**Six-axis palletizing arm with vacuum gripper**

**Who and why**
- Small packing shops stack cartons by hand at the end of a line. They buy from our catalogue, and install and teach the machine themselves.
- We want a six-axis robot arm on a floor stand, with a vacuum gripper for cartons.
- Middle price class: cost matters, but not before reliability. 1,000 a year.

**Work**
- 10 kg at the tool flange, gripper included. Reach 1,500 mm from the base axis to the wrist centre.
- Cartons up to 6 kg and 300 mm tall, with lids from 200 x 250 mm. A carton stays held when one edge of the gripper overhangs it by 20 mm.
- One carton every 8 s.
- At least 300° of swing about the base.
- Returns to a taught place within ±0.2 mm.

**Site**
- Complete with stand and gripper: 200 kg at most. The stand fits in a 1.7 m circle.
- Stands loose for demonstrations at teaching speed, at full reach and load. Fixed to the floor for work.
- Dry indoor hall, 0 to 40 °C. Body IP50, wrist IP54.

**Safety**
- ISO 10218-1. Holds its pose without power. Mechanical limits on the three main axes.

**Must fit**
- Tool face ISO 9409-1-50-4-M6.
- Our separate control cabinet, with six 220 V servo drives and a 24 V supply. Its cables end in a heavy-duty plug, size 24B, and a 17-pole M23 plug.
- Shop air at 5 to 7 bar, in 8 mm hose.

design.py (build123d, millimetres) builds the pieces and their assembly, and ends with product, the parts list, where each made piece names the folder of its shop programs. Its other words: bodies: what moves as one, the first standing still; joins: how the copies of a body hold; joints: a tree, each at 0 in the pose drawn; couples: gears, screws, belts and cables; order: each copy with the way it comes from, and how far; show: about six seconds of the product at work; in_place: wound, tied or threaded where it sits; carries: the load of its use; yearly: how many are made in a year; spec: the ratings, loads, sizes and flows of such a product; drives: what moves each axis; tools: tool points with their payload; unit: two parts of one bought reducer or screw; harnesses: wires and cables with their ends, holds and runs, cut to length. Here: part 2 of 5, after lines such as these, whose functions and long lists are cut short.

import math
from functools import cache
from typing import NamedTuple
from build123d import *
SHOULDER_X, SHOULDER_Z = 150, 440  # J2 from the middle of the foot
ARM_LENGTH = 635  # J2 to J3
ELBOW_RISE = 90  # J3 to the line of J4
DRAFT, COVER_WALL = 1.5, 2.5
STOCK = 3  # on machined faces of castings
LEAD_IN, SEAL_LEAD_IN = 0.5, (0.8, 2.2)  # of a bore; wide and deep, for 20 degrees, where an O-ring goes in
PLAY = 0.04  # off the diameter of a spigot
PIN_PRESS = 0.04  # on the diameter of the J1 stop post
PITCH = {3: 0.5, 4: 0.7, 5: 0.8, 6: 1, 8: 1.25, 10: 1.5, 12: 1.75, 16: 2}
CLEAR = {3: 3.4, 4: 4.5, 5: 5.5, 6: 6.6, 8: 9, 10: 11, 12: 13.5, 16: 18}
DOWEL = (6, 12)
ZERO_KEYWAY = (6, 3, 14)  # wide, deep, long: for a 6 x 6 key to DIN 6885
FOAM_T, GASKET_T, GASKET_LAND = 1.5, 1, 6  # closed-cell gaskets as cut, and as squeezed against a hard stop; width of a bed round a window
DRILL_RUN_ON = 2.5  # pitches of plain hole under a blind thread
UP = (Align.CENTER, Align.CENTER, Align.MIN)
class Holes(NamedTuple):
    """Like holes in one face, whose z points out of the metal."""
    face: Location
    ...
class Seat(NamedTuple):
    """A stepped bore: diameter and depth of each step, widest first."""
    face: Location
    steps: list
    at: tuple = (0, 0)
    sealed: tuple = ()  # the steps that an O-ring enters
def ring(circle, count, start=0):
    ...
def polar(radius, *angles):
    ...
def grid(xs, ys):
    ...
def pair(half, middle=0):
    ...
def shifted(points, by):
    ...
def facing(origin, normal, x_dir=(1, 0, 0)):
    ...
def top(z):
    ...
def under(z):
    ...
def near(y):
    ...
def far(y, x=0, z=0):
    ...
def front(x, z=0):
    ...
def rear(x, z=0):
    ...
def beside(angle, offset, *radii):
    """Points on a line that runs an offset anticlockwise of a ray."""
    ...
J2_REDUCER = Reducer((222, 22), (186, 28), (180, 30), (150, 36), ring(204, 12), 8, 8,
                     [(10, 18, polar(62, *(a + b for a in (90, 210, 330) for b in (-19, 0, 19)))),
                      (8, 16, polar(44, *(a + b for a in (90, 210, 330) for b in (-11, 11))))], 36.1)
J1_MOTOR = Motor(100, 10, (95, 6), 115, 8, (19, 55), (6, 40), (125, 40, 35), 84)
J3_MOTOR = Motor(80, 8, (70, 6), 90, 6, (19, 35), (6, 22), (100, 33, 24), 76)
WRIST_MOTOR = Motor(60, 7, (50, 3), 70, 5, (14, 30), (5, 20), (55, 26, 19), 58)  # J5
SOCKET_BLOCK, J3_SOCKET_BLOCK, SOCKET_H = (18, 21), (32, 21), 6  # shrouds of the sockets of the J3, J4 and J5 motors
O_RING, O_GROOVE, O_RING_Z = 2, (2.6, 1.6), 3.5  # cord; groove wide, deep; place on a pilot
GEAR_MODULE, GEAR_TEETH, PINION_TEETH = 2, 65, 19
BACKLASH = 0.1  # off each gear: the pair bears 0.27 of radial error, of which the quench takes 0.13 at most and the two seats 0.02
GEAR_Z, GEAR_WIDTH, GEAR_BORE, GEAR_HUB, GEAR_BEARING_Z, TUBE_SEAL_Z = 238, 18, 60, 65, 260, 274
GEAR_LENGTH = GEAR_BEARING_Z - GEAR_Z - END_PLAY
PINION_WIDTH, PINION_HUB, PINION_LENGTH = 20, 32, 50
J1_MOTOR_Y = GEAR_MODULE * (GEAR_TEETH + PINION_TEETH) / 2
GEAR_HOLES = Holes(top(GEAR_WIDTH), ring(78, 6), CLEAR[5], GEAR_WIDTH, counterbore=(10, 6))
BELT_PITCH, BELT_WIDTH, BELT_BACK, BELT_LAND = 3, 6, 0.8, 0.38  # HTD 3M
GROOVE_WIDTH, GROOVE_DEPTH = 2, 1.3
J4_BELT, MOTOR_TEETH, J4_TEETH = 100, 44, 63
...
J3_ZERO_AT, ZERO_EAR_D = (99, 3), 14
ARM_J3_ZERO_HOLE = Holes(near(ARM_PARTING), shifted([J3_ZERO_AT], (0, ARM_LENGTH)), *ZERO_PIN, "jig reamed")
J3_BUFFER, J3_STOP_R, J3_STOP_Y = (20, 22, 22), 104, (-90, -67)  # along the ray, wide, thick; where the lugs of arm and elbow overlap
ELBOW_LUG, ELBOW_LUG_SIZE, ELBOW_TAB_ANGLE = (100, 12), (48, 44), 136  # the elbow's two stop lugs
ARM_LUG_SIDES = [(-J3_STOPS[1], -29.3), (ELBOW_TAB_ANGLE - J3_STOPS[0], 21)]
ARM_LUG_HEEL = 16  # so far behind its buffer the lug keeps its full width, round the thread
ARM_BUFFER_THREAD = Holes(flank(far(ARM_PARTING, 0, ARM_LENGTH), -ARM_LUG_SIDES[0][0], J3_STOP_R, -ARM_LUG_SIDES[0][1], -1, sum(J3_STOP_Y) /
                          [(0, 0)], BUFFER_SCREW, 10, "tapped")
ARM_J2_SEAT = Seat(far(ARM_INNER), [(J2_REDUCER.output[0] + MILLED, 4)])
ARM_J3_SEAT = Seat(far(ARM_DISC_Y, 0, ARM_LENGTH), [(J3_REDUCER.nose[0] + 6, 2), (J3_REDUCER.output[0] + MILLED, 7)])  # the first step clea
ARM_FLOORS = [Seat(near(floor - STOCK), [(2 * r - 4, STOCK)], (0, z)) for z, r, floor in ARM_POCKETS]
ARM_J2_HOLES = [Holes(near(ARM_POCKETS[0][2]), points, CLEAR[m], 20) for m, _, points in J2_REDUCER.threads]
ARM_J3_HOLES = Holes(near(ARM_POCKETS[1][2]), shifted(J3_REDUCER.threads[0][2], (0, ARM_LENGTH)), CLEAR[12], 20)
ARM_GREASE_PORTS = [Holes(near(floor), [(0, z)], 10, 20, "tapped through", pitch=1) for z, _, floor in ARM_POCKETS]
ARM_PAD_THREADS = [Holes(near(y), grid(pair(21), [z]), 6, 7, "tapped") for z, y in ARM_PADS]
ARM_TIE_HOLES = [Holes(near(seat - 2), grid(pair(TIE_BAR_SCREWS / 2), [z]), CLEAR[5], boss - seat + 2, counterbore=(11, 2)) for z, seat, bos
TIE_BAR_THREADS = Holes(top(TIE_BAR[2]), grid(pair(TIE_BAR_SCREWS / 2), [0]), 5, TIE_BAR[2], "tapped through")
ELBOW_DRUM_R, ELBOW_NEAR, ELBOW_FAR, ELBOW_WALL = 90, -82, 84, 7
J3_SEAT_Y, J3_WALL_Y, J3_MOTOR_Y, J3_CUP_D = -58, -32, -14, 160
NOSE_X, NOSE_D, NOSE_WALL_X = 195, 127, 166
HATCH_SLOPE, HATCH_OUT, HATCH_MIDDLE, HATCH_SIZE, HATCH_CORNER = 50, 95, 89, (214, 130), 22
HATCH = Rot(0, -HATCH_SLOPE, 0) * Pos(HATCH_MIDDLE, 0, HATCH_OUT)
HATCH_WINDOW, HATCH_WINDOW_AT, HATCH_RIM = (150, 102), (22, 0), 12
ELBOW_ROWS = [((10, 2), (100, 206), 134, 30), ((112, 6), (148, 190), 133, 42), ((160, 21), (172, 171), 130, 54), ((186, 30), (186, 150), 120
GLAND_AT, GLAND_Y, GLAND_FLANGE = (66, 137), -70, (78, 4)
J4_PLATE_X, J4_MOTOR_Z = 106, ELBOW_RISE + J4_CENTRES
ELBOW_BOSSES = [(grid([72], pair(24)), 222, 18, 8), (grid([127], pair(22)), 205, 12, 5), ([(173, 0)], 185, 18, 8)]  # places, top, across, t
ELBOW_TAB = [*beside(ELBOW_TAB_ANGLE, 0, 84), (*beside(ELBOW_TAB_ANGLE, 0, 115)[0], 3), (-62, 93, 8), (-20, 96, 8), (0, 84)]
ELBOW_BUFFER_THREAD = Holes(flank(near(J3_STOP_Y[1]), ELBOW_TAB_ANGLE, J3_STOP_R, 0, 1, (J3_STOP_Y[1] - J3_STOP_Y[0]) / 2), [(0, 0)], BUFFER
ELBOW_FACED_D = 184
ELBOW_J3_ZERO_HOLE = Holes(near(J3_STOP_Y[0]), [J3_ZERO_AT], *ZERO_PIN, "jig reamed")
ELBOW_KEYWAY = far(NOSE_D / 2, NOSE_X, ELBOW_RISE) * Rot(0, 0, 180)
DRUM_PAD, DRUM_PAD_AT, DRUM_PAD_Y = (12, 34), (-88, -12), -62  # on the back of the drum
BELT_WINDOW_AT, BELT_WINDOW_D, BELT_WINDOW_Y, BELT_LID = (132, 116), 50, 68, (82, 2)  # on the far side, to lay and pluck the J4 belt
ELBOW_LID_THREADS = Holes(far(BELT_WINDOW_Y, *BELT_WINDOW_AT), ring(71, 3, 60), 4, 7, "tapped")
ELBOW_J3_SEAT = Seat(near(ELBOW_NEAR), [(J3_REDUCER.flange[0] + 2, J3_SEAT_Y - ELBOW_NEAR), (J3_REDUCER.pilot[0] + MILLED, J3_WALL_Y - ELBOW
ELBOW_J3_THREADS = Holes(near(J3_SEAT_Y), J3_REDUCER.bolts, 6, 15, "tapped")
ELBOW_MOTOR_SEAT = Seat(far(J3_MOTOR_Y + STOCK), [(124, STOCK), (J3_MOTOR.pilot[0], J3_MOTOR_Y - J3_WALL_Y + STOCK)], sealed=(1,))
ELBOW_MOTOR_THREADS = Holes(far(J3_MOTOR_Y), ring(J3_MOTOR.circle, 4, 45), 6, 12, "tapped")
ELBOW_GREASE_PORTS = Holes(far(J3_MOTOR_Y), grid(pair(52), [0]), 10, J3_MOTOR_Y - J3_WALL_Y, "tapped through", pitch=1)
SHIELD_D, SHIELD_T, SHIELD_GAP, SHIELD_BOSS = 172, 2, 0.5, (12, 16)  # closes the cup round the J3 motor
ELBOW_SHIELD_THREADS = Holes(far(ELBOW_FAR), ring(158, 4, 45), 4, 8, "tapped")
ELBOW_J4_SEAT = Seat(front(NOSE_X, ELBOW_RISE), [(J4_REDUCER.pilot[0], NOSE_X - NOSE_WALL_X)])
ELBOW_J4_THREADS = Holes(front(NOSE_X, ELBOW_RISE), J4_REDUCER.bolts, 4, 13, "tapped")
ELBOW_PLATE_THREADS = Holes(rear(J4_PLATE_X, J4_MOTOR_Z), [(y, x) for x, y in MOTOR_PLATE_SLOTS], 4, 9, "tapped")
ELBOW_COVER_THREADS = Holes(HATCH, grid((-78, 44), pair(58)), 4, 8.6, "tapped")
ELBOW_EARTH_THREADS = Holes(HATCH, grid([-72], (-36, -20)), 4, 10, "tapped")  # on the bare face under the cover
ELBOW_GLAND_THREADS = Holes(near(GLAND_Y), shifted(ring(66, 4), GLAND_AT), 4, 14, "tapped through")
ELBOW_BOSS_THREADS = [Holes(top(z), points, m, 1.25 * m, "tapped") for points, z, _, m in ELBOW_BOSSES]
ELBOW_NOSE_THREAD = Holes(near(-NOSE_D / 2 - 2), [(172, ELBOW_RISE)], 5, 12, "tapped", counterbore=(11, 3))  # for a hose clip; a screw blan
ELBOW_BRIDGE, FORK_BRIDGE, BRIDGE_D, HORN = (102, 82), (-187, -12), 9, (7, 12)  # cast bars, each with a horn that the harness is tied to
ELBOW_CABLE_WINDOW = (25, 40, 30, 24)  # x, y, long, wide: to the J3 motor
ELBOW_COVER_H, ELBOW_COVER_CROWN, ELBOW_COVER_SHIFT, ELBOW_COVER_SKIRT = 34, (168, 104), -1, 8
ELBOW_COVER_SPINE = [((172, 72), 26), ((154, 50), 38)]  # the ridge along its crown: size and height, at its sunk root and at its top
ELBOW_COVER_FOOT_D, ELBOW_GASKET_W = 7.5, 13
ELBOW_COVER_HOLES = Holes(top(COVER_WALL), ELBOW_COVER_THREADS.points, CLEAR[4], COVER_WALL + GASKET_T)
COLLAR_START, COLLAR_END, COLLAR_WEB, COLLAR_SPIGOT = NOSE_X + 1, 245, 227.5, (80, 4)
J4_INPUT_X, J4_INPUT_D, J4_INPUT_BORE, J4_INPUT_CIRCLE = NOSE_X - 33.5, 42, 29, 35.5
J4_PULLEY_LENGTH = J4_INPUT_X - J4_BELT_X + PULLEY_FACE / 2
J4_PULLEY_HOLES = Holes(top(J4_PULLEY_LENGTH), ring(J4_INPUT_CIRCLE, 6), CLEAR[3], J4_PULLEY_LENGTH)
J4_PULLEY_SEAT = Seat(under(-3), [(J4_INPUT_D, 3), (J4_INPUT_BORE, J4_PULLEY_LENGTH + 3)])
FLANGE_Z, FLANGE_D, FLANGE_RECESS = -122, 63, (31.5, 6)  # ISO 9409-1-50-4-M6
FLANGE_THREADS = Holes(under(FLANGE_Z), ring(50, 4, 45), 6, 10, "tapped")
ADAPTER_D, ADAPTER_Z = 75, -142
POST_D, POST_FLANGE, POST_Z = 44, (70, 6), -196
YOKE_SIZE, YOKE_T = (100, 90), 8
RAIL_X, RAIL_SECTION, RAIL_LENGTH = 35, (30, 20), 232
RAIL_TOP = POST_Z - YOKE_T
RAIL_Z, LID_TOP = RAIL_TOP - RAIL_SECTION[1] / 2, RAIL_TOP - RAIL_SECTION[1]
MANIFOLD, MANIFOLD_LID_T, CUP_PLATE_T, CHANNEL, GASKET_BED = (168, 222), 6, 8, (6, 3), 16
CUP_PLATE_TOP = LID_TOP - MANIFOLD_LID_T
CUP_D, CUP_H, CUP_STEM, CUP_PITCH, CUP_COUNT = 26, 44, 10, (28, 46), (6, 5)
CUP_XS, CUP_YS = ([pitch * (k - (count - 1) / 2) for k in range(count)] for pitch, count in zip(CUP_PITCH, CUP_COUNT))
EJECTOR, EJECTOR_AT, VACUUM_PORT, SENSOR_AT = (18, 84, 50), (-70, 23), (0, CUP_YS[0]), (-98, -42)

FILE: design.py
HOSE_D, GRIPPER_CABLE_D, STRAP_T, STRAP_W, STRAP_X, STRAP_BORES = 8, 4, 1.2, 5, 450, (38, 74.9, ADAPTER_D)
STRAP_EYES = [(GRIPPER_CABLE_D, 3.7), (HOSE_D, 11.4)]  # bore, distance from the band
ADAPTER_HOLES = Holes(under(ADAPTER_Z), FLANGE_THREADS.points, CLEAR[6], FLANGE_Z - ADAPTER_Z, counterbore=(11, 8))
ADAPTER_SEAT = Seat(under(ADAPTER_Z), [(30, 4), (20, 25)])
ADAPTER_THREADS = Holes(under(ADAPTER_Z), ring(58, 4, 15), 5, 12, "tapped")
ADAPTER_SLOT = (7, DOWEL[0] + PLAY, DOWEL[1] / 2)  # along the ray, wide, deep: the spigot centres the gripper, and the dowel only clocks it
POST_HOLES = Holes(under(ADAPTER_Z - POST_FLANGE[1]), ADAPTER_THREADS.points, CLEAR[5], POST_FLANGE[1])
POST_THREADS = Holes(under(POST_Z), grid(pair(9), pair(11)), 5, 10, "tapped")
YOKE_HOLES = Holes(top(POST_Z), grid(pair(RAIL_X), pair(35)), CLEAR[5], YOKE_T)
YOKE_POST_HOLES = YOKE_HOLES._replace(points=POST_THREADS.points)
RAIL_TOP_THREADS = Holes(top(RAIL_TOP), grid([0], pair(35)), 5, 10, "tapped")
RAIL_UNDER_THREADS = Holes(under(LID_TOP), grid([0], [y + CUP_PITCH[1] / 2 for y in CUP_YS[:-1]]), 5, 13, "tapped")
RAIL_END_THREADS = [Holes(facing((0, side * RAIL_LENGTH / 2, RAIL_Z), (0, side, 0)), [(0, 0)], 5, 13, "tapped") for side in (-1, 1)]
MANIFOLD_HOLES = Holes(top(CUP_PLATE_TOP), grid(pair(RAIL_X), [y for _, y in RAIL_UNDER_THREADS.points]), CLEAR[5], CUP_PLATE_T)
MANIFOLD_THREADS = Holes(top(CUP_PLATE_TOP), [p for p in grid(pair(-EJECTOR_AT[0]), [y for _, y in RAIL_UNDER_THREADS.points]) if p != EJECTOR_AT], 4,
                         CUP_PLATE_T, "tapped through")
CUP_THREADS = Holes(top(CUP_PLATE_TOP - CHANNEL[1]), grid(CUP_XS, CUP_YS), 5, CUP_PLATE_T - CHANNEL[1], "tapped through")
LID_PORT_THREAD = Holes(top(MANIFOLD_LID_T), [VACUUM_PORT], 10, MANIFOLD_LID_T, "tapped through", pitch=1)
SENSOR_EAR, SENSOR_BRACKET, SENSOR_DROP, SENSOR_OUT = (30, 24), (28, 26, 38), 28, 17  # the bracket: foot, wide, high
LID_SENSOR_THREADS = Holes(near(SENSOR_AT[1]), grid(pair(8, SENSOR_AT[0]), [MANIFOLD_LID_T / 2]), 3, 8, "tapped")
SENSOR_SLOTS, SENSOR_TRAVEL = grid(pair(8), [SENSOR_DROP - 5]), 16
SENSOR_THREAD = Holes(top(SHEET_T), [(SENSOR_OUT, 0)], 12, SHEET_T, "tapped through", pitch=1)


# ================================================================ features
def outline(points):
    """A closed sketch through the points; a third number rounds that corner."""
    with BuildSketch(mode=Mode.PRIVATE) as sketch:
        Polygon(*[p[:2] for p in points], align=None)
        for x, y, *radius in points:
            if radius:
                fillet(sketch.vertices().sort_by_distance((x, y, 0))[0], radius[0])
    face = sketch.face()
    return face if face.normal_at().Z > 0 else -face


def rounded(size, radius, at=(0, 0)):
    return outline([(at[0] + a * size[0] / 2, at[1] + b * size[1] / 2, radius) for a, b in ((1, 1), (-1, 1), (-1, -1), (1, -1))])


def crowned(length, width, radius):
    """A rounded section whose two ends lean away from a parting line along x."""
    x, y = length / 2, width / 2
    lean = x - y * math.tan(math.radians(DRAFT))
    return outline([(x, 0), (lean, y, radius), (-lean, y, radius), (-x, 0), (-lean, -y, radius), (lean, -y, radius)])


def disc(d, at=(0, 0)):
    return Pos(*at) * Face(Wire.make_circle(d / 2))


def turned(profile, place=Location()):
    """The body that a profile of radius and height sweeps about the z of a place."""
    with BuildPart(mode=Mode.PRIVATE) as body:
        revolve(Plane.XZ * outline(profile), Axis.Z)
    return place * body.part


def raised(sketch, place, height, taper=0, edge=0):
    """A sketch drawn up from a place, with draft, and its far edge rounded."""
    with BuildPart(mode=Mode.PRIVATE) as body:
        pull = Plane.XY if height > 0 else Plane.YX
        extrude(sketch, abs(height), dir=pull.z_dir)
        if taper:
            draft(body.faces().sort_by(Axis.Z)[1:-1], pull, taper)
        if edge:
            fillet(body.edges().group_by(Axis.Z)[-1 if height > 0 else 0], edge)
    return place * body.part


def sleeve(d, bore, z0, z1, place=Location()):
    return turned([(bore / 2, z0), (d / 2, z0), (d / 2, z1), (bore / 2, z1)], place)


def spots(holes, lift=0):
    return [holes.face * Pos(x, y, lift) for x, y in holes.points]


def drilled_size(holes):
    """Diameter and full depth of the drill that opens the holes."""
    if holes.kind.startswith("tapped"):
        pitch = holes.pitch or PITCH[holes.d]
        return round(holes.d - pitch + 0.01, 1), holes.depth + DRILL_RUN_ON * pitch * (holes.kind == "tapped")
    return holes.d - 0.2 * holes.kind.endswith("reamed"), holes.depth + (holes.kind == "reamed")


def point_length(holes):
    """Of the cone under a blind hole: the jig's drills have 118 degrees, the mill's 140."""
    return drilled_size(holes)[0] / 2 / math.tan(math.radians(59 if holes.kind == "jig reamed" else 70))


def drill(*groups):
    """Takes the holes out of the piece being built."""
    for holes in groups:
        r, (core, deep) = holes.d / 2, drilled_size(holes)
        wide, sunk = holes.counterbore or (0, 0)
        profile = [(0, 0), *([(wide / 2, 0), (wide / 2, -sunk)] if wide else []), (r, -sunk), (r, -holes.depth)]
        if core < holes.d and holes.kind != "tapped through":
            profile += [(core / 2, -z) for z in sorted({holes.depth, deep})]
        point = point_length(holes) * (holes.kind in ("blind", "reamed", "jig reamed", "tapped"))
        tool = turned([*profile, (0, -deep - point)])
        add([at * tool for at in spots(holes)], mode=Mode.SUBTRACT)


def bore(*seats):
    """Takes the seats out of the piece being built, each step with its lead-in."""
    for seat in seats:
        profile, z = [(0, 0)], 0
        for k, (d, depth) in enumerate(seat.steps):
            wide, deep = SEAL_LEAD_IN if k in seat.sealed else (LEAD_IN, LEAD_IN)
            profile += [(d / 2 + wide, -z), (d / 2, -z - deep), (d / 2, -depth)]
            z = depth
        add(turned([*profile, (0, -z)], seat.face * Pos(*seat.at)), mode=Mode.SUBTRACT)


def pilot_groove(pilot, z):
    add(sleeve(pilot + 1, pilot - 2 * O_GROOVE[1], z - O_GROOVE[0] / 2, z + O_GROOVE[0] / 2), mode=Mode.SUBTRACT)


def face_groove(inside, z):
    """For an O-ring of that bore in a face that looks up."""
    middle = inside + O_RING
    add(sleeve(middle + O_GROOVE[0], middle - O_GROOVE[0], z - O_GROOVE[1], z), mode=Mode.SUBTRACT)


def zero_keyway(place):
    """Runs in from an end face along the x of the place."""
    wide, deep, long = ZERO_KEYWAY
    with BuildSketch(mode=Mode.PRIVATE) as slot:
        SlotOverall(2 * long, wide)
    add(raised(slot.face(), place * Pos(0, 0, -deep), 2 * deep), mode=Mode.SUBTRACT)


def gasket_bed(window, land=GASKET_LAND):
    return rounded([v + 2 * land for v in window], WINDOW_CORNER + land)


def flat_gasket(outside, *openings, thickness=FOAM_T):
    with BuildPart() as gasket:
        with BuildSketch():
            add(outside)
            add(list(openings), mode=Mode.SUBTRACT)
        extrude(amount=thickness)
    return gasket.part


def face_off(place, area):
    """Takes the casting's stock off a face."""
    add(raised(area, place, 3 * STOCK), mode=Mode.SUBTRACT)


# ================================================================ stand
def stand_tube(start, *holes):
    with BuildPart() as tube:
        with BuildSketch(Plane.YZ.offset(start)):
            with Locations((0, STAND_H / 2)):
                RectangleRounded(STAND_W, STAND_H, STAND_CORNER)
                RectangleRounded(STAND_W - 2 * STAND_WALL, STAND_H - 2 * STAND_WALL, STAND_CORNER - STAND_WALL, mode=Mode.SUBTRACT)
        extrude(amount=STAND_SPAN / 2 - start)
        drill(*holes)
    return tube.part


def make_stand_beam():
    return stand_tube(-STAND_SPAN / 2, BEAM_HOLES, BEAM_ANCHORS, BEAM_WELLS)


def make_stand_leg():
    return stand_tube(STAND_W / 2, LEG_HOLES, LEG_ANCHORS, LEG_WELLS)


def make_stand_cap():
    mouth, corner = [v - 2 * STAND_WALL for v in (STAND_W, STAND_H)], STAND_CORNER - STAND_WALL
    with BuildPart() as cap:
        extrude(rounded((STAND_W, STAND_H), STAND_CORNER), STAND_CAP_T)
        extrude(rounded([v - 3 for v in mouth], corner), -STAND_CAP_RIBS[-1] - 3)
        for z in STAND_CAP_RIBS:
            extrude(Pos(0, 0, -z) * rounded([v + 0.08 for v in mouth], corner), -1)
        extrude(rounded([v - 7 for v in mouth], 1), -STAND_CAP_RIBS[-1] - 3, mode=Mode.SUBTRACT)
    return cap.part


def make_well_plug():
    """Its bead snaps in under the tube's wall."""
    r, (across, thick, long) = ANCHOR_WELL / 2 - 0.1, WELL_PLUG
    with BuildPart() as plug:
        revolve(Plane.XZ * outline([(0, thick), (across / 2 - 1, thick), (across / 2, 0), (r, 0), (r, -STAND_WALL), (r + 0.5, -STAND_WALL - 0.5), (r - 0.5, -long),
                                    (r - 1.2, -long), (r - 1.2, -0.6), (0, -0.6)]), Axis.Z)
    return plug.part


def make_anchor_plate():
    """Welded into the end of a leg, it takes the nut of a floor anchor"""
    with BuildPart() as plate:
        extrude(rounded(ANCHOR_PLATE, 3), ANCHOR_PLATE_T)
        Hole(ANCHOR_D / 2)
    return plate.part


def make_stand_boss():
    """Welded through the tube, it takes a foot bolt"""
    with BuildPart() as boss:
        Cylinder(STAND_BOSS_D / 2, STAND_H, align=UP)
        chamfer(boss.edges().filter_by(GeomType.CIRCLE), 1)
        Hole(16 / 2)
    return boss.part


# ================================================================ base
def bell(inset, z0, z1):
    neck, skirt = BASE_NECK_R - inset, BASE_SKIRT_R - 2 * inset
    return turned([(0, z0), (skirt + 1, z0), (skirt, FOOT_T + 4, 5), (neck + 17, 74 - inset / 2, 120), (neck + 1, z1 - 18), (neck, z1, 3), (0, z1)])


@cache
def base_skin():
    box_length = -BOX_REAR + STOCK + 2
    with BuildPart() as skin:
        add(raised(rounded((FOOT_SIZE, FOOT_SIZE), FOOT_CORNER), top(-STOCK), FOOT_T + STOCK, DRAFT, 3))
        inner, outer = FOOT_PAD
        pad = outline([(inner, inner, 5), (outer, inner, 5), (outer, outer, FOOT_CORNER), (inner, outer, 5)])
        add([raised(pad, Rot(0, 0, 90 * k) * top(-STOCK), FOOT_PAD_Z + STOCK, DRAFT, 3) for k in range(4)])
        add(bell(0, 0, BASE_TOP + STOCK))
        add(raised(rounded((box_length, BOX_WIDTH + 4), 6, (-box_length / 2, 0)), top(-STOCK), BOX_TOP - 1, DRAFT, 3))
        add(raised(rounded(LID_SIZE, 8, (LID_X, 0)), top(BOX_TOP - 6), 6 + STOCK, DRAFT))
        add(raised(rounded(STOP_BOSS, 24, (9 - STOP_R, 0)), top(BOX_TOP - 10), BASE_TOP - BOX_TOP + 12.5, DRAFT, 2))
        add(raised(rounded(BASE_ZERO_LUG, 10, (J1_ZERO_AT[0], J1_ZERO_AT[1] - 8)), top(BOX_TOP - 10), BASE_TOP - BOX_TOP + 12, DRAFT))
    return skin.part


@cache
def base_room():
    """The inside of bell and connector box, with their three mouths"""
    with BuildPart() as room:
        add(bell(BASE_WALL, -30, BASE_ROOF - STOCK))
        add(raised(rounded(BOX_WINDOW, WINDOW_CORNER), rear(-60, BOX_WINDOW_Z), -60 - BOX_REAR + 30))
        add(raised(rounded((BOX_WIDTH - 2 * BOX_WALL, BOX_WINDOW[1] + 8), 12), rear(-50, BOX_WINDOW_Z), -50 - BOX_REAR - 16, edge=4))
        add(raised(rounded(LID_WINDOW, WINDOW_CORNER, (LID_X, 0)), top(BOX_WINDOW_Z), BOX_TOP - BOX_WINDOW_Z + 25, DRAFT))
        add(raised(rounded(EARTH_LEDGE[:2], 9, (LID_X, EARTH_Y + 10)), BASE_EARTH_THREAD.face, -EARTH_LEDGE[2], edge=3), mode=Mode.SUBTRACT)
    return room.part


def make_base():
    with BuildPart() as base:
        add(base_skin())
        add(base_room(), mode=Mode.SUBTRACT)
        face_off(under(0), disc(2 * FOOT_SIZE))
        face_off(top(BASE_TOP), disc(FOOT_SIZE))
        face_off(top(BOX_TOP), rounded(LID_SIZE, 2, (LID_X, 0)))
        face_off(rear(BOX_REAR), disc(FOOT_SIZE))
        add([raised(gasket_bed(BOX_WINDOW), BASE_PLATE_THREADS.face, -GASKET_T), raised(gasket_bed(LID_WINDOW), top(BOX_TOP) * Pos(LID_X, 0), -GASKET_T)], mode=Mode.SUBTRACT)
        bore(BASE_SEAT, BASE_SPOTFACE, BASE_STOP_SEAT, BASE_FLOOR_SEAT)
        drill(FOOT_HOLES, BASE_CARRIER_HOLES, BASE_TUBE_THREADS, BASE_PLATE_THREADS, BASE_LID_THREADS, BASE_EARTH_THREAD, BASE_ZERO_HOLE,
              BASE_DRAIN_THREAD, BASE_DRAIN, BASE_FLOOR_THREADS, FOOT_DOWEL_HOLES)
    return base.part


def make_floor_plate():
    """Shuts the mouth of the base, sunk in its foot"""
    with BuildPart() as plate:
        Cylinder(FLOOR_PLATE[0] / 2, FLOOR_PLATE[1], align=UP)
        drill(Holes(top(FLOOR_PLATE[1]), BASE_FLOOR_THREADS.points, CLEAR[4], FLOOR_PLATE[1]))
    return plate.part


def make_floor_gasket():
    """Like the next two it lies in a milled bed, and the screws clamp bare metal beside it, which earths the plate"""
    return flat_gasket(*map(disc, FLOOR_GASKET))


def make_panel_gasket():
    return flat_gasket(gasket_bed(BOX_WINDOW, GASKET_LAND - 0.5), gasket_bed(BOX_WINDOW, 0))


def make_lid_gasket():
    return flat_gasket(gasket_bed(LID_WINDOW, GASKET_LAND - 0.5), gasket_bed(LID_WINDOW, 0))


def stop_post_profile():
    r, high, sunk = (STOP_POST[0] + PIN_PRESS) / 2, *STOP_POST[1:]
    return [(0, high), (r - 1, high), (r, high - 1), (r, 1 - sunk), (r - 1, -sunk), (0, -sunk)]


def make_stop_post():
    """Pressed into the base; the turret's buffer meets it just past either end of J1"""
    with BuildPart() as post:
        revolve(Plane.XZ * outline(stop_post_profile()), Axis.Z)
    return post.part


def stop_pin_profile():
    r, shank_r, high, sunk = STOP_PIN[0] / 2, (STOP_SHANK - PLAY) / 2, *STOP_PIN[1:]
    return [(0, high), (r - 1, high), (r, high - 1), (r, 0), (r + 1, -STOP_CONE / 2), (shank_r, -STOP_CONE), (shank_r, 1 - sunk), (shank_r - 1, -sunk), (0, -sunk)]


def make_stop_pin():
    """The core of that buffer. A blow at full speed bends its thin end, at about 27 kN; the thick shank then presses its seat with 112 MPa, two thirds
    of what the turret yields at. A set screw in the groove keeps it in, so that it can be drawn and renewed"""
    place, wide, deep = STOP_GROOVE
    with BuildPart() as pin:
        revolve(Plane.XZ * outline(stop_pin_profile()), Axis.Z)
        add(sleeve(STOP_SHANK + 1, STOP_SHANK - 2 * deep, *pair(wide / 2, -place)), mode=Mode.SUBTRACT)
        drill(STOP_PIN_THREAD)
    return pin.part


def make_connector_plate():
    with BuildPart() as plate:
        with BuildSketch():
            RectangleRounded(*CONNECTOR_PLATE, 5)
            with Locations(POWER_SOCKET_AT):
                RectangleRounded(*POWER_CUTOUT, 2, mode=Mode.SUBTRACT)
            with Locations(SIGNAL_SOCKET_AT):
                Circle(SIGNAL_CUTOUT / 2, mode=Mode.SUBTRACT)
            with Locations(*BASE_PLATE_THREADS.points):
                Circle(CLEAR[4] / 2, mode=Mode.SUBTRACT)
            with Locations(*shifted(TRAY_FLANGE_THREADS.points, (0, TRAY_Z - BOX_WINDOW_Z))):
                Circle(CLEAR[3] / 2, mode=Mode.SUBTRACT)
        extrude(amount=SHEET_T)
        drill(POWER_THREADS, SOCKET_THREADS)
    return plate.part


def make_box_lid():
    """The two cells hang under it, and come out with it"""
    with BuildPart() as lid:
        extrude(rounded(LID_SIZE, 8, (LID_X, 0)), SHEET_T)
        drill(Holes(top(SHEET_T), BASE_LID_THREADS.points, CLEAR[4], SHEET_T), LID_CLIP_HOLES)
    return lid.part


def angle_section(length, height):
    return outline([(length, 0), (length, SHEET_T), (SHEET_T, SHEET_T, BEND_R), (SHEET_T, height), (0, height), (0, 0, BEND_R + SHEET_T)])


def make_board_tray():
    """Carries the board, the earth bar and the first clip of the harness"""
    with BuildPart() as tray:
        extrude(Plane.XZ * angle_section(TRAY_LENGTH, TRAY_FLANGE), TRAY_WIDTH / 2, both=True)
        drill(TRAY_FLANGE_THREADS, TRAY_BOARD_THREADS, TRAY_BAR_THREADS, TRAY_CLIP_HOLE)
    return tray.part


def make_encoder_board():
    with BuildPart() as board:
        Box(*BOARD_SIZE, BOARD_T, align=UP)
        drill(BOARD_HOLES)
    return board.part


def cable_tube_profile():
    r, inner, end, pilot, (flange, thick) = TUBE_D / 2, TUBE_BORE / 2, TUBE_TOP - BASE_ROOF, (BASE_SEAT.steps[1][0] - PLAY) / 2, TUBE_FLANGE
    return [(inner, end), (r - 1, end), (r, end - 2), (r, 8), (pilot - LEAD_IN, 8), (pilot, 8 - LEAD_IN), (pilot, 0), (flange / 2, 0), (flange / 2, -thick), (inner, -thick)]


def make_cable_tube():
    """Stands still in the J1 reducer and keeps the harness out of the grease"""
    _, wide, deep = TUBE_GROOVE
    with BuildPart() as tube:
        revolve(Plane.XZ * outline(cable_tube_profile()), Axis.Z)
        chamfer(tube.edges().filter_by(GeomType.CIRCLE).group_by(SortBy.RADIUS)[0], 1)
        pilot_groove(BASE_SEAT.steps[1][0], TUBE_RING_Z)
        add([sleeve(TUBE_BORE + 2 * deep, 0, *pair(wide / 2, z)) for z in TUBE_GROOVE_ZS], mode=Mode.SUBTRACT)
        drill(TUBE_HOLES)
    return tube.part


def tube_bush_profile():
    r, (flange, thick), (place, land, high) = TUBE_BORE / 2 + 0.04, TUBE_BUSH_FLANGE, TUBE_BUSH_BARB
    return [(0, -TUBE_BUSH_LENGTH), (r - LEAD_IN, -TUBE_BUSH_LENGTH), (r + high, -place - land), (r + high, -place), (r, -place), (r, 0),
            (flange / 2, 0), (flange / 2, thick), (0, thick)]


def make_tube_bush():
    """One in each mouth of the cable tube keeps the harness off the steel. It is pressed in until its barb snaps into the groove"""
    with BuildPart() as bush:
        revolve(Plane.XZ * outline(tube_bush_profile()), Axis.Z)
        Hole(TUBE_BUSH_BORE / 2)
        chamfer(bush.edges().filter_by(GeomType.CIRCLE).group_by(SortBy.RADIUS)[0], 1.5)
    return bush.part


# ================================================================ turret
def gear_outline(teeth):
    """Involute spur teeth of 20 degrees, the first one on x."""
    pitch = GEAR_MODULE * teeth / 2
    base, root, tip = pitch * math.cos(math.radians(20)), pitch - 1.25 * GEAR_MODULE, pitch + GEAR_MODULE
    involute = lambda r: math.tan(math.acos(base / r)) - math.acos(base / r)
    half = lambda r: math.degrees((math.pi * GEAR_MODULE / 2 - BACKLASH) / (2 * pitch) + involute(pitch) - involute(max(r, base)))
    radii = [max(base, root) + (tip - max(base, root)) * k / 4 for k in range(5)]
    with BuildSketch(mode=Mode.PRIVATE) as sketch:
        with BuildLine():
            for k in range(teeth):
                middle = 360 * k / teeth
                flanks = [[polar(r, middle + side * half(r))[0] for r in radii] for side in (-1, 1)]
                for side, flank in zip((-1, 1), flanks):
                    Spline(*flank)
                    if root < base:
                        Line(polar(root, middle + side * half(root))[0], flank[0])
                ThreePointArc(flanks[0][-1], *polar(tip, middle), flanks[1][-1])
                ThreePointArc(*polar(root, middle + half(root), middle + 180 / teeth, middle + 360 / teeth - half(root)))
        make_face()
    return sketch.sketch


def keyway_reach(motor):
    return motor.shaft[0] / 2 + 0.4 * motor.key[0] + 0.4


def keyed_bore(motor, z0, z1):
    """Takes a motor's shaft and its DIN 6885 keyway out of the piece being built."""
    with Locations((0, 0, z0)):
        Cylinder(motor.shaft[0] / 2, z1 - z0, align=UP, mode=Mode.SUBTRACT)
        Box(keyway_reach(motor), motor.key[0], z1 - z0, align=(Align.MIN, Align.CENTER, Align.MIN), mode=Mode.SUBTRACT)

def make_centre_gear():
    with BuildPart() as gear:
        extrude(gear_outline(GEAR_TEETH), GEAR_WIDTH, dir=(0, 0, 1))
        Cylinder(GEAR_HUB / 2, GEAR_LENGTH, align=UP)
        bore(Seat(under(0), [(GEAR_BORE, GEAR_LENGTH)]))
        drill(GEAR_HOLES)
    return gear.part


def make_j1_pinion():
    with BuildPart() as pinion:
        Cylinder(PINION_HUB / 2, PINION_LENGTH, align=UP)
        extrude(Pos(0, 0, PINION_LENGTH) * gear_outline(PINION_TEETH), PINION_WIDTH, dir=(0, 0, -1))
        bore(Seat(under(0), [(J1_MOTOR.shaft[0], PINION_LENGTH)]))
        keyed_bore(J1_MOTOR, 0, PINION_LENGTH)
    return pinion.part


def shoulder_outline():
    with BuildSketch(mode=Mode.PRIVATE) as side:
        add([outline(SHOULDER_NECK), disc(2 * SHOULDER_R, (SHOULDER_X, SHOULDER_Z))])
        fillet(side.vertices().filter_by(lambda v: v.Y > DRUM_Z), 8)
    return side.face()


@cache
def turret_skin():
    low, deck = DRUM_Z - STOCK, DRUM_TOP + STOCK
    with BuildPart() as skin:
        add(turned([(0, low - 3), (DRUM_LIP_R, low), (DRUM_LIP_R, DRUM_Z + 14, 2), (DRUM_R, DRUM_Z + 18, 2), (DRUM_R, DRUM_TOP - 7, 10), (0, DRUM_TOP - 3)]))
        lobe = rounded((LOBE_WIDTH + 4, deck - low + 5), 5, (0, -(deck + low + 3) / 2))
        add(raised(lobe, far(0), J1_MOTOR_Y + LOBE_WIDTH / 2, 1, 2))
        add(raised(outline(TURRET_DECK), top(DRUM_TOP - 10), 10 + STOCK))
        add(raised(shoulder_outline(), near(0), -SHOULDER_NEAR, DRAFT, 2))
        add(raised(shoulder_outline(), near(0), -SHOULDER_FAR, DRAFT, 5))
        add(raised(outline(WEB), near(SHOULDER_NEAR + WEB_T), WEB_T, DRAFT, 4))
        pads = [disc(J2_REDUCER.flange[0], (SHOULDER_X, SHOULDER_Z)), rounded(CABLE_PLATE, 5, CABLE_PLATE_AT)]
        add([raised(pad, near(SHOULDER_NEAR + 3), SHOULDER_NEAR + 3 - J2_SEAT_Y + STOCK, DRAFT) for pad in pads])
        for angle, side in J2_STOPS:
            lug = Rot(0, 0, angle) * rounded(J2_LUG, 2, (J2_STOP_R, -side * (J2_BUFFER[2] + J2_LUG[1]) / 2))
            add(raised(lug, SHOULDER_SIDE, SHOULDER_NEAR - J2_STOP_Y, DRAFT))
        add(raised(disc(WEB_BOSS_D, WEB_BOSS), near(SHOULDER_NEAR + WEB_T), WEB_T - 2, DRAFT, 3))
        add(raised(rounded(STOP_CHEEK, 6, (STOP_R - 5, low + STOP_CHEEK[1] / 2)), near(0), -STOP_CHEEK_Y, DRAFT, 3))
        left, right = (beside(LIP_LUG_ANGLE, side * LIP_LUG[0] / 2, LIP_LUG_R)[0] for side in (-1, 1))
        add(raised(outline([left, right, (right[0] + 1, right[1] + 16), (left[0] - 6, left[1] + 10)]), top(low), LIP_LUG[1] + STOCK))
        add(raised(rounded((J1_ZERO_EAR, J1_ZERO_EAR), 3, (J1_ZERO_AT[0], low - 1 + J1_ZERO_EAR / 2)), near(0), -J1_ZERO_AT[1] - J1_ZERO_EAR / 2, DRAFT, 1))
        add(raised(Rot(0, 0, J2_ZERO_ANGLE) * rounded(J2_ZERO_EAR, 8, (J2_ZERO_R - 5, 0)), near(0) * Pos(SHOULDER_X, SHOULDER_Z), -SHOULDER_NEAR - 3, DRAFT, 1))
    return skin.part


@cache
def turret_rooms():
    """Gear room, J2 grease room, J2 motor cup, pocket in the neck and cable window"""
    boss, shoulder = GEAR_BEARING_Z - STOCK, Pos(SHOULDER_X, 0, SHOULDER_Z)
    with BuildPart() as gears:
        add(turned([(0, DRUM_Z - 40), (GEAR_ROOM_D / 2, DRUM_Z - 40), (GEAR_ROOM_D / 2, GEAR_ROOM_TOP, 6), (TURRET_BOSS_D / 2, GEAR_ROOM_TOP, 4),
                    (TURRET_BOSS_D / 2, boss), (0, boss)]))
        add(raised(disc(PINION_ROOM_D, (0, J1_MOTOR_Y)), top(DRUM_TOP + 40), PINION_ROOM_Z - DRUM_TOP - 40))
    grease = raised(disc(J2_REDUCER.pilot[0] - 2 * STOCK), shoulder * near(J2_SEAT_Y - STOCK), J2_SEAT_Y - STOCK - J2_WALL_Y, DRAFT, 4)
    cup = raised(disc(J2_CUP_D), shoulder * far(SHOULDER_FAR), J2_MOTOR_Y + STOCK - SHOULDER_FAR, 2, 5)
    pocket = raised(outline(NECK_POCKET), near(SHOULDER_FAR), SHOULDER_FAR - SHOULDER_NEAR - 14, DRAFT, 3)
    mouth = NECK_POCKET[0][1] + 6
    pocket += [raised(disc(*well), top(mouth), NECK_WELL_Z - mouth, DRAFT, 3) for well in NECK_WELLS]
    window = raised(rounded(CABLE_WINDOW, 12, CABLE_PLATE_AT), near(J2_SEAT_Y - STOCK), -WEB_T - 8, CABLE_WINDOW_TAPER)
    return gears.part, grease, cup, pocket, window


def make_turret():
    with BuildPart() as turret:
        add(turret_skin())
        add(list(turret_rooms()), mode=Mode.SUBTRACT)
        face_off(under(DRUM_Z), disc(4 * DRUM_R))
        face_off(TURRET_BEARING_SEAT.face, disc(TURRET_BOSS_D + 4))
        face_off(top(DRUM_TOP), outline(TURRET_FACED))
        face_off(near(J2_SEAT_Y), disc(J2_REDUCER.flange[0] + 2, (SHOULDER_X, SHOULDER_Z)))
        face_off(near(J2_SEAT_Y), rounded([v + 2 for v in CABLE_PLATE], 5, CABLE_PLATE_AT))
        bore(TURRET_J1_SEAT, TURRET_BEARING_SEAT, TURRET_MOTOR_SEAT, TURRET_J2_SEAT, TURRET_J2_MOTOR_SEAT, TURRET_STOP_SEAT)
        drill(TURRET_CASE_THREADS, TURRET_MOTOR_THREADS, TURRET_BRACKET_THREAD, TURRET_PILLAR_THREAD, TURRET_HOOD_THREADS, TURRET_GREASE_PORT, TURRET_J2_THREADS,
              TURRET_STOP_THREAD, *TURRET_BUFFER_THREADS, TURRET_PLATE_THREADS, TURRET_J2_MOTOR_THREADS, TURRET_J2_GREASE_PORT, TURRET_J1_ZERO_HOLE, TURRET_J2_ZERO_HOLE)
    return turret.part


def gland_plate(shape, screws):
    with BuildPart() as plate:
        extrude(shape, CABLE_PLATE_T)
        drill(Holes(top(CABLE_PLATE_T), screws, CLEAR[4], CABLE_PLATE_T), GLAND_THREAD)
    return plate.part


def make_cable_plate():
    return gland_plate(rounded(CABLE_PLATE, 5), shifted(TURRET_PLATE_THREADS.points, [-v for v in CABLE_PLATE_AT]))


def make_gland_flange():
    return gland_plate(disc(GLAND_FLANGE[0]), shifted(ELBOW_GLAND_THREADS.points, [-v for v in GLAND_AT]))


def bracket_notch():
    return rounded(BRACKET_NOTCH, 8, (BRACKET_WIDTH / 2, CABLE_PLATE_AT[1] - DRUM_TOP))


def make_harness_bracket():
    """Holds the harness high over the cable tube"""
    with BuildPart() as bracket:
        extrude(Plane.XZ * angle_section(BRACKET_FOOT, BRACKET_H), BRACKET_WIDTH / 2, both=True)
        extrude(Plane.YZ * bracket_notch(), SHEET_T, mode=Mode.SUBTRACT)
        for holes in (TURRET_BRACKET_THREAD, TURRET_PILLAR_THREAD):
            drill(Holes(top(SHEET_T), [(BRACKET_X - x, BRACKET_Y - y) for x, y in holes.points], CLEAR[holes.d], SHEET_T))
        drill(BRACKET_CLIP_HOLE)
    return bracket.part


def hood_outline(inset=0):
    (x0, x1), (y0, y1) = ((low + inset, high - inset) for low, high in (HOOD_X, HOOD_Y))
    return outline([(x, y, r - inset) for (x, y), r in zip(((x0, y0), (x1, y0), (x1, y1), (x0, y1)), HOOD_CORNERS)])


def arch(wide, high):
    """A slot that rises from a rim, with draft."""
    head = wide / 2 - high * math.tan(math.radians(HOOD_DRAFT))
    return outline([(wide / 2, 0), (head, high, 4), (-head, high, 4), (-wide / 2, 0)])


def hood_form(wall=0):
    """The outside of the harness hood, or with a wall the room in it."""
    with BuildPart(mode=Mode.PRIVATE) as form:
        add(raised(hood_outline(wall), top(0), HOOD_H - wall, HOOD_DRAFT, 3.5 - wall))
        if not wall:
            for x, y in HOOD_EAR_HOLES.points:
                add(raised(rounded((18, 12), 4, (x + 3, y)), top(0), COVER_WALL, DRAFT))
                add(raised(disc(8, (x, y)), top(0), -HOOD_GASKET_T, DRAFT))  # sets the gasket's squeeze
    return form.part


def hood_slots():
    door = near(HOOD_Y[0]) * Pos(HOOD_DOOR_X, 0)
    return [raised(arch(*size), at * Pos(0, -0.2, 1), -6) for size, at in ((HOOD_DOOR, door), *((GROMMET, at) for at in HOOD_SLOTS))]


def make_harness_hood():
    """Shuts the mouth of the cable tube, and houses the single wires from there to the conduit and to the jackets of the J1 and J2 cables"""
    with BuildPart() as hood:
        add(hood_form())
        add([hood_form(COVER_WALL), *hood_slots()], mode=Mode.SUBTRACT)
        drill(HOOD_EAR_HOLES, HOOD_TOP_HOLE)
    return hood.part


def make_hood_gasket():
    return flat_gasket(hood_outline(-1), hood_outline(4), thickness=HOOD_FOAM)


def make_web_gasket():
    """Joins the hood's door to the window behind the cable plate"""
    return flat_gasket(rounded(WEB_GASKET[:2], 4), rounded((HOOD_DOOR[0], CABLE_WINDOW[1] - 4), 8, (0, CABLE_PLATE_AT[1] - WEB_GASKET_Z)), thickness=WEB_GASKET[2])


def buffer_hole(size):
    return Holes(top(size[2]), [(0, 0)], CLEAR[BUFFER_SCREW], size[2], counterbore=(10, size[2] - BUFFER_FLOOR))


def buffer_block(size):
    with BuildPart() as block:
        Box(*size, align=UP)
        drill(buffer_hole(size))
    return block.part


def make_stop_block():
    """Polyurethane of 95 Shore A, squeezed between the lugs of arm and turret; its screw only keeps it in place."""
    return buffer_block(J2_BUFFER)


def make_j3_buffer():
    """The same, between the lugs of arm and elbow"""
    return buffer_block(J3_BUFFER)


# ================================================================ upper arm
def arm_side_centre():
    a, b = ARM_SIDE_R + ARM_HUB_R, ARM_SIDE_R + ARM_TOP_R
    z = (a * a - b * b + ARM_LENGTH ** 2) / (2 * ARM_LENGTH)
    return Vector(math.sqrt(a * a - z * z), z)


def arm_outline():
    """Two hubs and the hollow arcs that touch both."""
    centre, elbow = arm_side_centre(), Vector(0, ARM_LENGTH)
    low, high = centre.normalized() * ARM_HUB_R, elbow + (centre - elbow).normalized() * ARM_TOP_R
    with BuildSketch(mode=Mode.PRIVATE) as side:
        with BuildLine():
            for s in (-1, 1):
                ThreePointArc((s * low.X, low.Y), (s * (centre.X - ARM_SIDE_R), centre.Y), (s * high.X, high.Y))
            ThreePointArc((-low.X, low.Y), (0, -ARM_HUB_R), low)
            ThreePointArc((-high.X, high.Y), (0, ARM_LENGTH + ARM_TOP_R), high)
        make_face()
    return side.face()


@cache
def arm_skin():
    outer = Pos(0, ARM_OUTER, 0) * Rot(-ARM_SLOPE, 0, 0)
    elbow = Pos(0, 0, ARM_LENGTH) * near(ARM_PARTING)
    with BuildPart() as skin:
        add(raised(arm_outline(), near(ARM_PARTING), 90, DRAFT))
        split(bisect_by=Plane(outer * near(0)), keep=Keep.BOTTOM)
        fillet(skin.faces().sort_by(Axis.Y)[0].edges(), ARM_EDGE)
        sweep_r = ARM_GROOVE_LENGTH ** 2 / (8 * ARM_GROOVE_DEPTH)
        with BuildSketch(Plane(outer * Pos(0, ARM_GROOVE_DEPTH - ARM_GROOVE_R, ARM_GROOVE_Z) * Plane.YZ.location)):  # the long scoop
            with Locations((ARM_GROOVE_R - sweep_r, 0)):
                add(Rot(0, 0, 180) * disc(2 * sweep_r))
            Rectangle(2 * ARM_GROOVE_R, ARM_GROOVE_LENGTH + 10, align=(Align.MIN, Align.CENTER), mode=Mode.INTERSECT)
        revolve(axis=Axis(outer * Pos(0, ARM_GROOVE_DEPTH - ARM_GROOVE_R, 0)), mode=Mode.SUBTRACT)
        add(raised(arm_outline(), near(ARM_PARTING), ARM_PARTING - ARM_INNER, DRAFT, 6))
        add(raised(disc(2 * ARM_DISC_R), elbow, ARM_PARTING - ARM_DISC_Y, DRAFT, 2))
        add(turned([(ARM_DISC_R - 8, 0), (ARM_DISC_R, 0), (ARM_DISC_R - 0.5, 5, 2), (ARM_DISC_R - 7, 5, 2)], elbow))
        rib = raised(outline([(ARM_TOP_R - 6, 0), (ARM_DISC_R - 3, 0), (ARM_DISC_R - 4, 7, 2), (ARM_TOP_R - 6, 30)]), near(ARM_RIB_T / 2), ARM_RIB_T)
        add([elbow * Rot(0, 0, a) * rib for a in ARM_RIBS])
        for z, y in ARM_PADS:
            add(raised(rounded(ARM_PAD, 11, (0, z)), near(y + 7), 7, 5, 1.5))
        inner, outer_r, start, end, face = ARM_STOP
        with BuildSketch(mode=Mode.PRIVATE) as lug:
            Circle(outer_r)
            Circle(inner, mode=Mode.SUBTRACT)
            add(outline([(0, 0), *polar(2 * outer_r, start, end)]), mode=Mode.INTERSECT)
            fillet(lug.vertices(), 3)
        add(raised(lug.face(), near(ARM_PARTING), ARM_PARTING - face, DRAFT, 1))
        ahead, behind = (beside(angle, offset, *pair(J3_BUFFER[0] / 2, J3_STOP_R)) for angle, offset in ARM_LUG_SIDES)
        heel = beside(ARM_LUG_SIDES[0][0], ARM_LUG_SIDES[0][1] - ARM_LUG_HEEL, J3_STOP_R + J3_BUFFER[0] / 2)
        add(raised(outline([(*p, 2) for p in ahead + heel + behind[::-1]]), elbow, ARM_PARTING - J3_STOP_Y[1], DRAFT))
        ear = rounded((2 * ZERO_EAR_D, ZERO_EAR_D), ZERO_EAR_D / 2 - 0.5, (J3_ZERO_AT[0] - ZERO_EAR_D / 2, J3_ZERO_AT[1]))
        add(raised(ear, elbow, ARM_PARTING - ARM_INNER + 1, DRAFT))
    return skin.part


@cache
def arm_rooms():
    """The cable way with the bosses of its tie bars, and the two hub pockets."""
    with BuildPart() as way:
        loft([Pos(0, 0, z) * rounded((wide, inner - outer), 8, (0, (inner + outer) / 2)) for z, wide, inner, outer in ARM_ROOM], ruled=True)
        for z, _, boss in TIE_BARS:
            add([raised(disc(16, (x, z)), near(boss - 9), -9, 5) for x in pair(TIE_BAR_SCREWS / 2)], mode=Mode.SUBTRACT)
    pockets = [turned([(0, -floor + STOCK), (r - 1, -floor + STOCK), (r + 1, 195), (0, 195)], Pos(0, 0, z) * near(0)) for z, r, floor in ARM_POCKETS]
    return way.part, *pockets


def make_upper_arm():
    with BuildPart() as arm:
        add(arm_skin())
        for room in arm_rooms():
            add(room, mode=Mode.SUBTRACT)
        bore(ARM_J2_SEAT, ARM_J3_SEAT, *ARM_FLOORS)
        drill(*ARM_J2_HOLES, ARM_J3_HOLES, *ARM_GREASE_PORTS, *ARM_PAD_THREADS, *ARM_TIE_HOLES, ARM_RIM_THREAD, ARM_BUFFER_THREAD,
              ARM_J2_ZERO_HOLE, ARM_J3_ZERO_HOLE)
    return arm.part


def make_tie_bar():
    """Conduit, air hose and gripper cable are tied to it inside the arm"""
    with BuildPart() as bar:
        with BuildSketch():
            RectangleRounded(*TIE_BAR[:2], 3)
            with Locations(*grid(TIE_SLOTS, [0])):
                Rectangle(*TIE_SLOT, mode=Mode.SUBTRACT)
        extrude(amount=TIE_BAR[2])
        drill(TIE_BAR_THREADS)
    return bar.part


# ================================================================ elbow
def elbow_loft(wall):
    """The flowing body from the hatch to the nose, or with a wall the room in it."""
    start = HATCH * Pos(0, 0, -HATCH_RIM if wall else STOCK)
    sections = [start * crowned(HATCH_SIZE[0] + 2 - 3 * wall, HATCH_SIZE[1] + 2 - 2 * wall, HATCH_CORNER - wall)]
    for low, high, wide, corner in ELBOW_ROWS:
        low, high = Vector(low[0], 0, low[1]), Vector(high[0], 0, high[1])
        way = (high - low).normalized()
        sections.append(facing((low + high) / 2, (-way.Z, 0, way.X), way) * crowned((high - low).length - 2.3 * wall, wide - 2 * wall, corner - 1.15 * wall))
    return Solid.make_loft([s.outer_wire() for s in sections])


def elbow_tab():
    return raised(outline(ELBOW_TAB), near(J3_STOP_Y[1]), J3_STOP_Y[1] - J3_STOP_Y[0], DRAFT)


@cache
def elbow_skin():
    with BuildPart() as skin:
        add(elbow_loft(0))
        add(turned([(0, -ELBOW_FAR), (ELBOW_DRUM_R - 1, -ELBOW_FAR, 3), (ELBOW_DRUM_R + 1, 0), (ELBOW_DRUM_R - 1, STOCK - ELBOW_NEAR), (0, STOCK - ELBOW_NEAR)],
                   near(0) * Rot(0, 0, -90)))
        add(sleeve(NOSE_D, 0, NOSE_WALL_X + 8, NOSE_X + STOCK, front(0, ELBOW_RISE) * Rot(0, 0, 30)))
        add(raised(disc(GLAND_FLANGE[0] + 6, GLAND_AT), near(-50), -50 - GLAND_Y + STOCK, 4))
        for points, z, d, _ in ELBOW_BOSSES:
            add(raised(rounded((d + 3, d + 4 + 2 * points[-1][1]), d / 2 + 1, (points[0][0], 0)), top(z - 32), 32, 3, 1.5))
        for height in (-J3_STOP_Y[0], -72):
            add(raised(rounded(ELBOW_LUG_SIZE, 12, ELBOW_LUG), near(0), height, DRAFT, 2))
        add(elbow_tab())
        add(raised(rounded(DRUM_PAD, 4, DRUM_PAD_AT), near(0), -DRUM_PAD_Y, DRAFT, 1))
        add(raised(disc(BELT_LID[0] + 4, BELT_WINDOW_AT), near(45), 45 - BELT_WINDOW_Y - STOCK, 4))
    return skin.part


@cache
def elbow_rooms():
    """The room of the J4 drive with its mouths, and the cup of the J3 motor"""
    x, y, long, wide = ELBOW_CABLE_WINDOW
    with BuildPart() as room:
        add(elbow_loft(ELBOW_WALL))
        split(bisect_by=Plane.YZ.offset(NOSE_WALL_X), keep=Keep.BOTTOM)
        add(raised(rounded(HATCH_WINDOW, 14, HATCH_WINDOW_AT), HATCH * Pos(0, 0, -HATCH_RIM - 2), HATCH_RIM + 2 + STOCK))
        add(sleeve(2 * ELBOW_DRUM_R - 2, 0, -90, 90, near(0) * Rot(0, 0, -90)), mode=Mode.SUBTRACT)
        for side in (-1, 1):  # ledges for the motor plate
            add(raised(rounded((44, 34), 5, (side * 51, 0)), rear(J4_PLATE_X - STOCK, J4_MOTOR_Z), -16), mode=Mode.SUBTRACT)
        for points, z, d, m in ELBOW_BOSSES[:2]:
            add([raised(disc(d, at), top(z), -2 * m - 4, edge=3) for at in points], mode=Mode.SUBTRACT)
        add([raised(disc(10), at, -13, edge=2) for at in spots(ELBOW_LID_THREADS)], mode=Mode.SUBTRACT)
        add(raised(disc(BRIDGE_D, ELBOW_BRIDGE), near(ELBOW_FAR), 2 * ELBOW_FAR), mode=Mode.SUBTRACT)
        add(raised(disc(HORN[0]), rear(*ELBOW_BRIDGE), HORN[1], edge=2), mode=Mode.SUBTRACT)
        add(raised(disc(40, GLAND_AT), near(-45), -45 - GLAND_Y + STOCK))
        add(raised(disc(BELT_WINDOW_D, BELT_WINDOW_AT), near(40), 40 - BELT_WINDOW_Y - STOCK))
        add(raised(rounded((long, wide), 8, (x, y)), top(60), 45))
    cup = raised(disc(J3_CUP_D), far(ELBOW_FAR), J3_MOTOR_Y + STOCK - ELBOW_FAR, DRAFT, 6)
    return room.part, cup - [raised(disc(SHIELD_BOSS[0]), at, -SHIELD_BOSS[1], edge=3) for at in spots(ELBOW_SHIELD_THREADS)]


def make_elbow_housing():
    with BuildPart() as elbow:
        add(elbow_skin())
        for room in elbow_rooms():
            add(room, mode=Mode.SUBTRACT)
        face_off(HATCH, rounded((300, -2 * J3_STOP_Y[1] - 1), 1))
        face_off(near(ELBOW_NEAR), disc(ELBOW_FACED_D))
        face_off(near(GLAND_Y), disc(GLAND_FLANGE[0] + 10, GLAND_AT))
        face_off(front(NOSE_X, ELBOW_RISE), disc(NOSE_D + 10))
        face_off(ELBOW_LID_THREADS.face, disc(BELT_LID[0] + 6))
        add(raised(disc(BELT_WINDOW_D + 2 * GASKET_LAND), ELBOW_LID_THREADS.face, -GASKET_T), mode=Mode.SUBTRACT)
        zero_keyway(ELBOW_KEYWAY)
        add(raised(rounded((MOTOR_PLATE[1] + 2, 56), 20), ELBOW_PLATE_THREADS.face, STOCK + 4), mode=Mode.SUBTRACT)
        bore(ELBOW_J3_SEAT, ELBOW_MOTOR_SEAT, ELBOW_J4_SEAT)
        drill(ELBOW_J3_THREADS, ELBOW_MOTOR_THREADS, ELBOW_GREASE_PORTS, ELBOW_J4_THREADS, ELBOW_PLATE_THREADS, ELBOW_COVER_THREADS,
              ELBOW_GLAND_THREADS, ELBOW_SHIELD_THREADS, *ELBOW_BOSS_THREADS, ELBOW_LID_THREADS, ELBOW_BUFFER_THREAD, ELBOW_J3_ZERO_HOLE,
              ELBOW_EARTH_THREADS, ELBOW_NOSE_THREAD)
    return elbow.part


def make_belt_lid():
    with BuildPart() as lid:
        Cylinder(BELT_LID[0] / 2, BELT_LID[1], align=UP)
        drill(Holes(top(BELT_LID[1]), ELBOW_LID_THREADS.points, CLEAR[4], BELT_LID[1]))
    return lid.part


def make_belt_lid_gasket():
    return flat_gasket(disc(BELT_WINDOW_D + 2 * GASKET_LAND - 1), disc(BELT_WINDOW_D))

def make_j3_motor_shield():
    """Keeps fingers and dust from the motor's plugs and from the way to the J4 belt"""
    with BuildSketch() as opening:
        add([motor_section(J3_MOTOR, J3_MOTOR.frame), rounded((J3_SOCKET_BLOCK[0], 2 * J3_SOCKET_BLOCK[1]), 1, (0, -J3_MOTOR.frame / 2))])
        offset(amount=SHIELD_GAP)
    with BuildPart() as shield:
        Cylinder(SHIELD_D / 2, SHIELD_T, align=UP)
        extrude(opening.sketch, SHIELD_T, both=True, mode=Mode.SUBTRACT)
        drill(Holes(top(SHIELD_T), ELBOW_SHIELD_THREADS.points, CLEAR[4], SHIELD_T))
    return shield.part


def screw_notches(points, width, wall):
    """Recesses that open to a cover's sides or rear end and bring each screw head down to its rim."""
    notches = []
    for x, y in points:
        slot = rounded((40 + 2 * wall, width + 2 * wall), width / 2 + wall - 0.2, (20 - width / 2, 0))
        notches.append(raised(slot, top(-1 if wall else COVER_WALL) * Pos(x, y) * Rot(0, 0, math.copysign(90, y) if y else 180), 45, -DRAFT))
    return notches


def elbow_cover_form(wall=0):
    """The outside of the elbow cover, or with a wall the room in it."""
    with BuildPart(mode=Mode.PRIVATE) as form:
        rim = rounded([v - 2.2 * wall for v in HATCH_SIZE], HATCH_CORNER - wall)
        crown = rounded([v - 1.4 * wall for v in ELBOW_COVER_CROWN], HATCH_CORNER - wall, (ELBOW_COVER_SHIFT, 0))
        crease = rounded([v - 2.2 * wall - 1 for v in HATCH_SIZE], HATCH_CORNER - wall)
        loft([rim, Pos(0, 0, ELBOW_COVER_SKIRT - 0.3 * wall) * crease, Pos(0, 0, ELBOW_COVER_H - wall) * crown], ruled=True)
        fillet(form.edges().group_by(Axis.Z)[-1], 16 - wall)
        loft([Pos(0, 0, z - wall) * rounded([v - 1.2 * wall for v in size], 12 - wall, (ELBOW_COVER_SHIFT, 0)) for size, z in ELBOW_COVER_SPINE], ruled=True)
        add(screw_notches(ELBOW_COVER_THREADS.points, 18, wall), mode=Mode.SUBTRACT)
        if not wall:
            add([raised(disc(ELBOW_COVER_FOOT_D, at), top(0), -GASKET_T, DRAFT) for at in ELBOW_COVER_THREADS.points])  # feet that set the gasket's squeeze
    return form.part


def make_elbow_cover():
    with BuildPart() as cover:
        add(elbow_cover_form())
        add(elbow_cover_form(COVER_WALL), mode=Mode.SUBTRACT)
        drill(ELBOW_COVER_HOLES)
    return cover.part


def make_elbow_gasket():
    return flat_gasket(rounded(HATCH_SIZE, HATCH_CORNER), rounded([v - 2 * ELBOW_GASKET_W for v in HATCH_SIZE], HATCH_CORNER - ELBOW_GASKET_W),
                       *(disc(ELBOW_COVER_FOOT_D, at) for at in ELBOW_COVER_THREADS.points))


def make_motor_plate():
    """Carries the J4 or J5 motor, and slides on its slots to tension the belt"""
    with BuildPart() as plate:
        with BuildSketch():
            Circle(MOTOR_PLATE[1] / 2)
            Rectangle(MOTOR_PLATE[0], 2 * MOTOR_PLATE[1], mode=Mode.INTERSECT)
            Circle(WRIST_MOTOR.pilot[0] / 2 + 0.15, mode=Mode.SUBTRACT)
            with Locations(*MOTOR_PLATE_SLOTS):
                SlotCenterToCenter(TENSION_TRAVEL, CLEAR[4], mode=Mode.SUBTRACT)
        extrude(amount=MOTOR_PLATE_T)
        drill(MOTOR_PLATE_THREADS)
    return plate.part


def pulley_radius(teeth):
    return teeth * BELT_PITCH / (2 * math.pi) - BELT_LAND


def pulley_outline(teeth):
    with BuildSketch(mode=Mode.PRIVATE) as sketch:
        Circle(pulley_radius(teeth))
        with PolarLocations(pulley_radius(teeth) - GROOVE_DEPTH + GROOVE_WIDTH, teeth):
            SlotOverall(2 * GROOVE_WIDTH, GROOVE_WIDTH, mode=Mode.SUBTRACT)
    return sketch.sketch


def j4_pulley_profile():
    r, hub, teeth_z = pulley_radius(J4_TEETH), J4_INPUT_D / 2 + 3, J4_PULLEY_LENGTH - PULLEY_FACE
    return [(0, J4_PULLEY_LENGTH), (r, J4_PULLEY_LENGTH), (r, teeth_z), (32, teeth_z), (32, teeth_z - 2), (hub, teeth_z - 2), (hub, -3), (0, -3)]


def make_j4_pulley():
    """Hollow, screwed to the input of the J4 reducer"""
    with BuildPart() as pulley:
        revolve(Plane.XZ * outline(j4_pulley_profile()), Axis.Z)
        split(bisect_by=Plane.XY.offset(J4_PULLEY_LENGTH - PULLEY_FACE), keep=Keep.BOTTOM)
        extrude(Pos(0, 0, J4_PULLEY_LENGTH) * pulley_outline(J4_TEETH), -PULLEY_FACE)
        bore(J4_PULLEY_SEAT)
        drill(J4_PULLEY_HOLES)
    return pulley.part


# ================================================================ forearm
def collar_profile():
    r, (spigot, long) = NOSE_D / 2, COLLAR_SPIGOT
    pilot, end = (spigot - PLAY) / 2, COLLAR_END + long
    return [(0, end), (pilot - LEAD_IN, end), (pilot, end - LEAD_IN), (pilot, COLLAR_END), (r - LEAD_IN, COLLAR_END), (r, COLLAR_END - LEAD_IN),
            (r, COLLAR_START + LEAD_IN), (r - LEAD_IN, COLLAR_START), (0, COLLAR_START)]
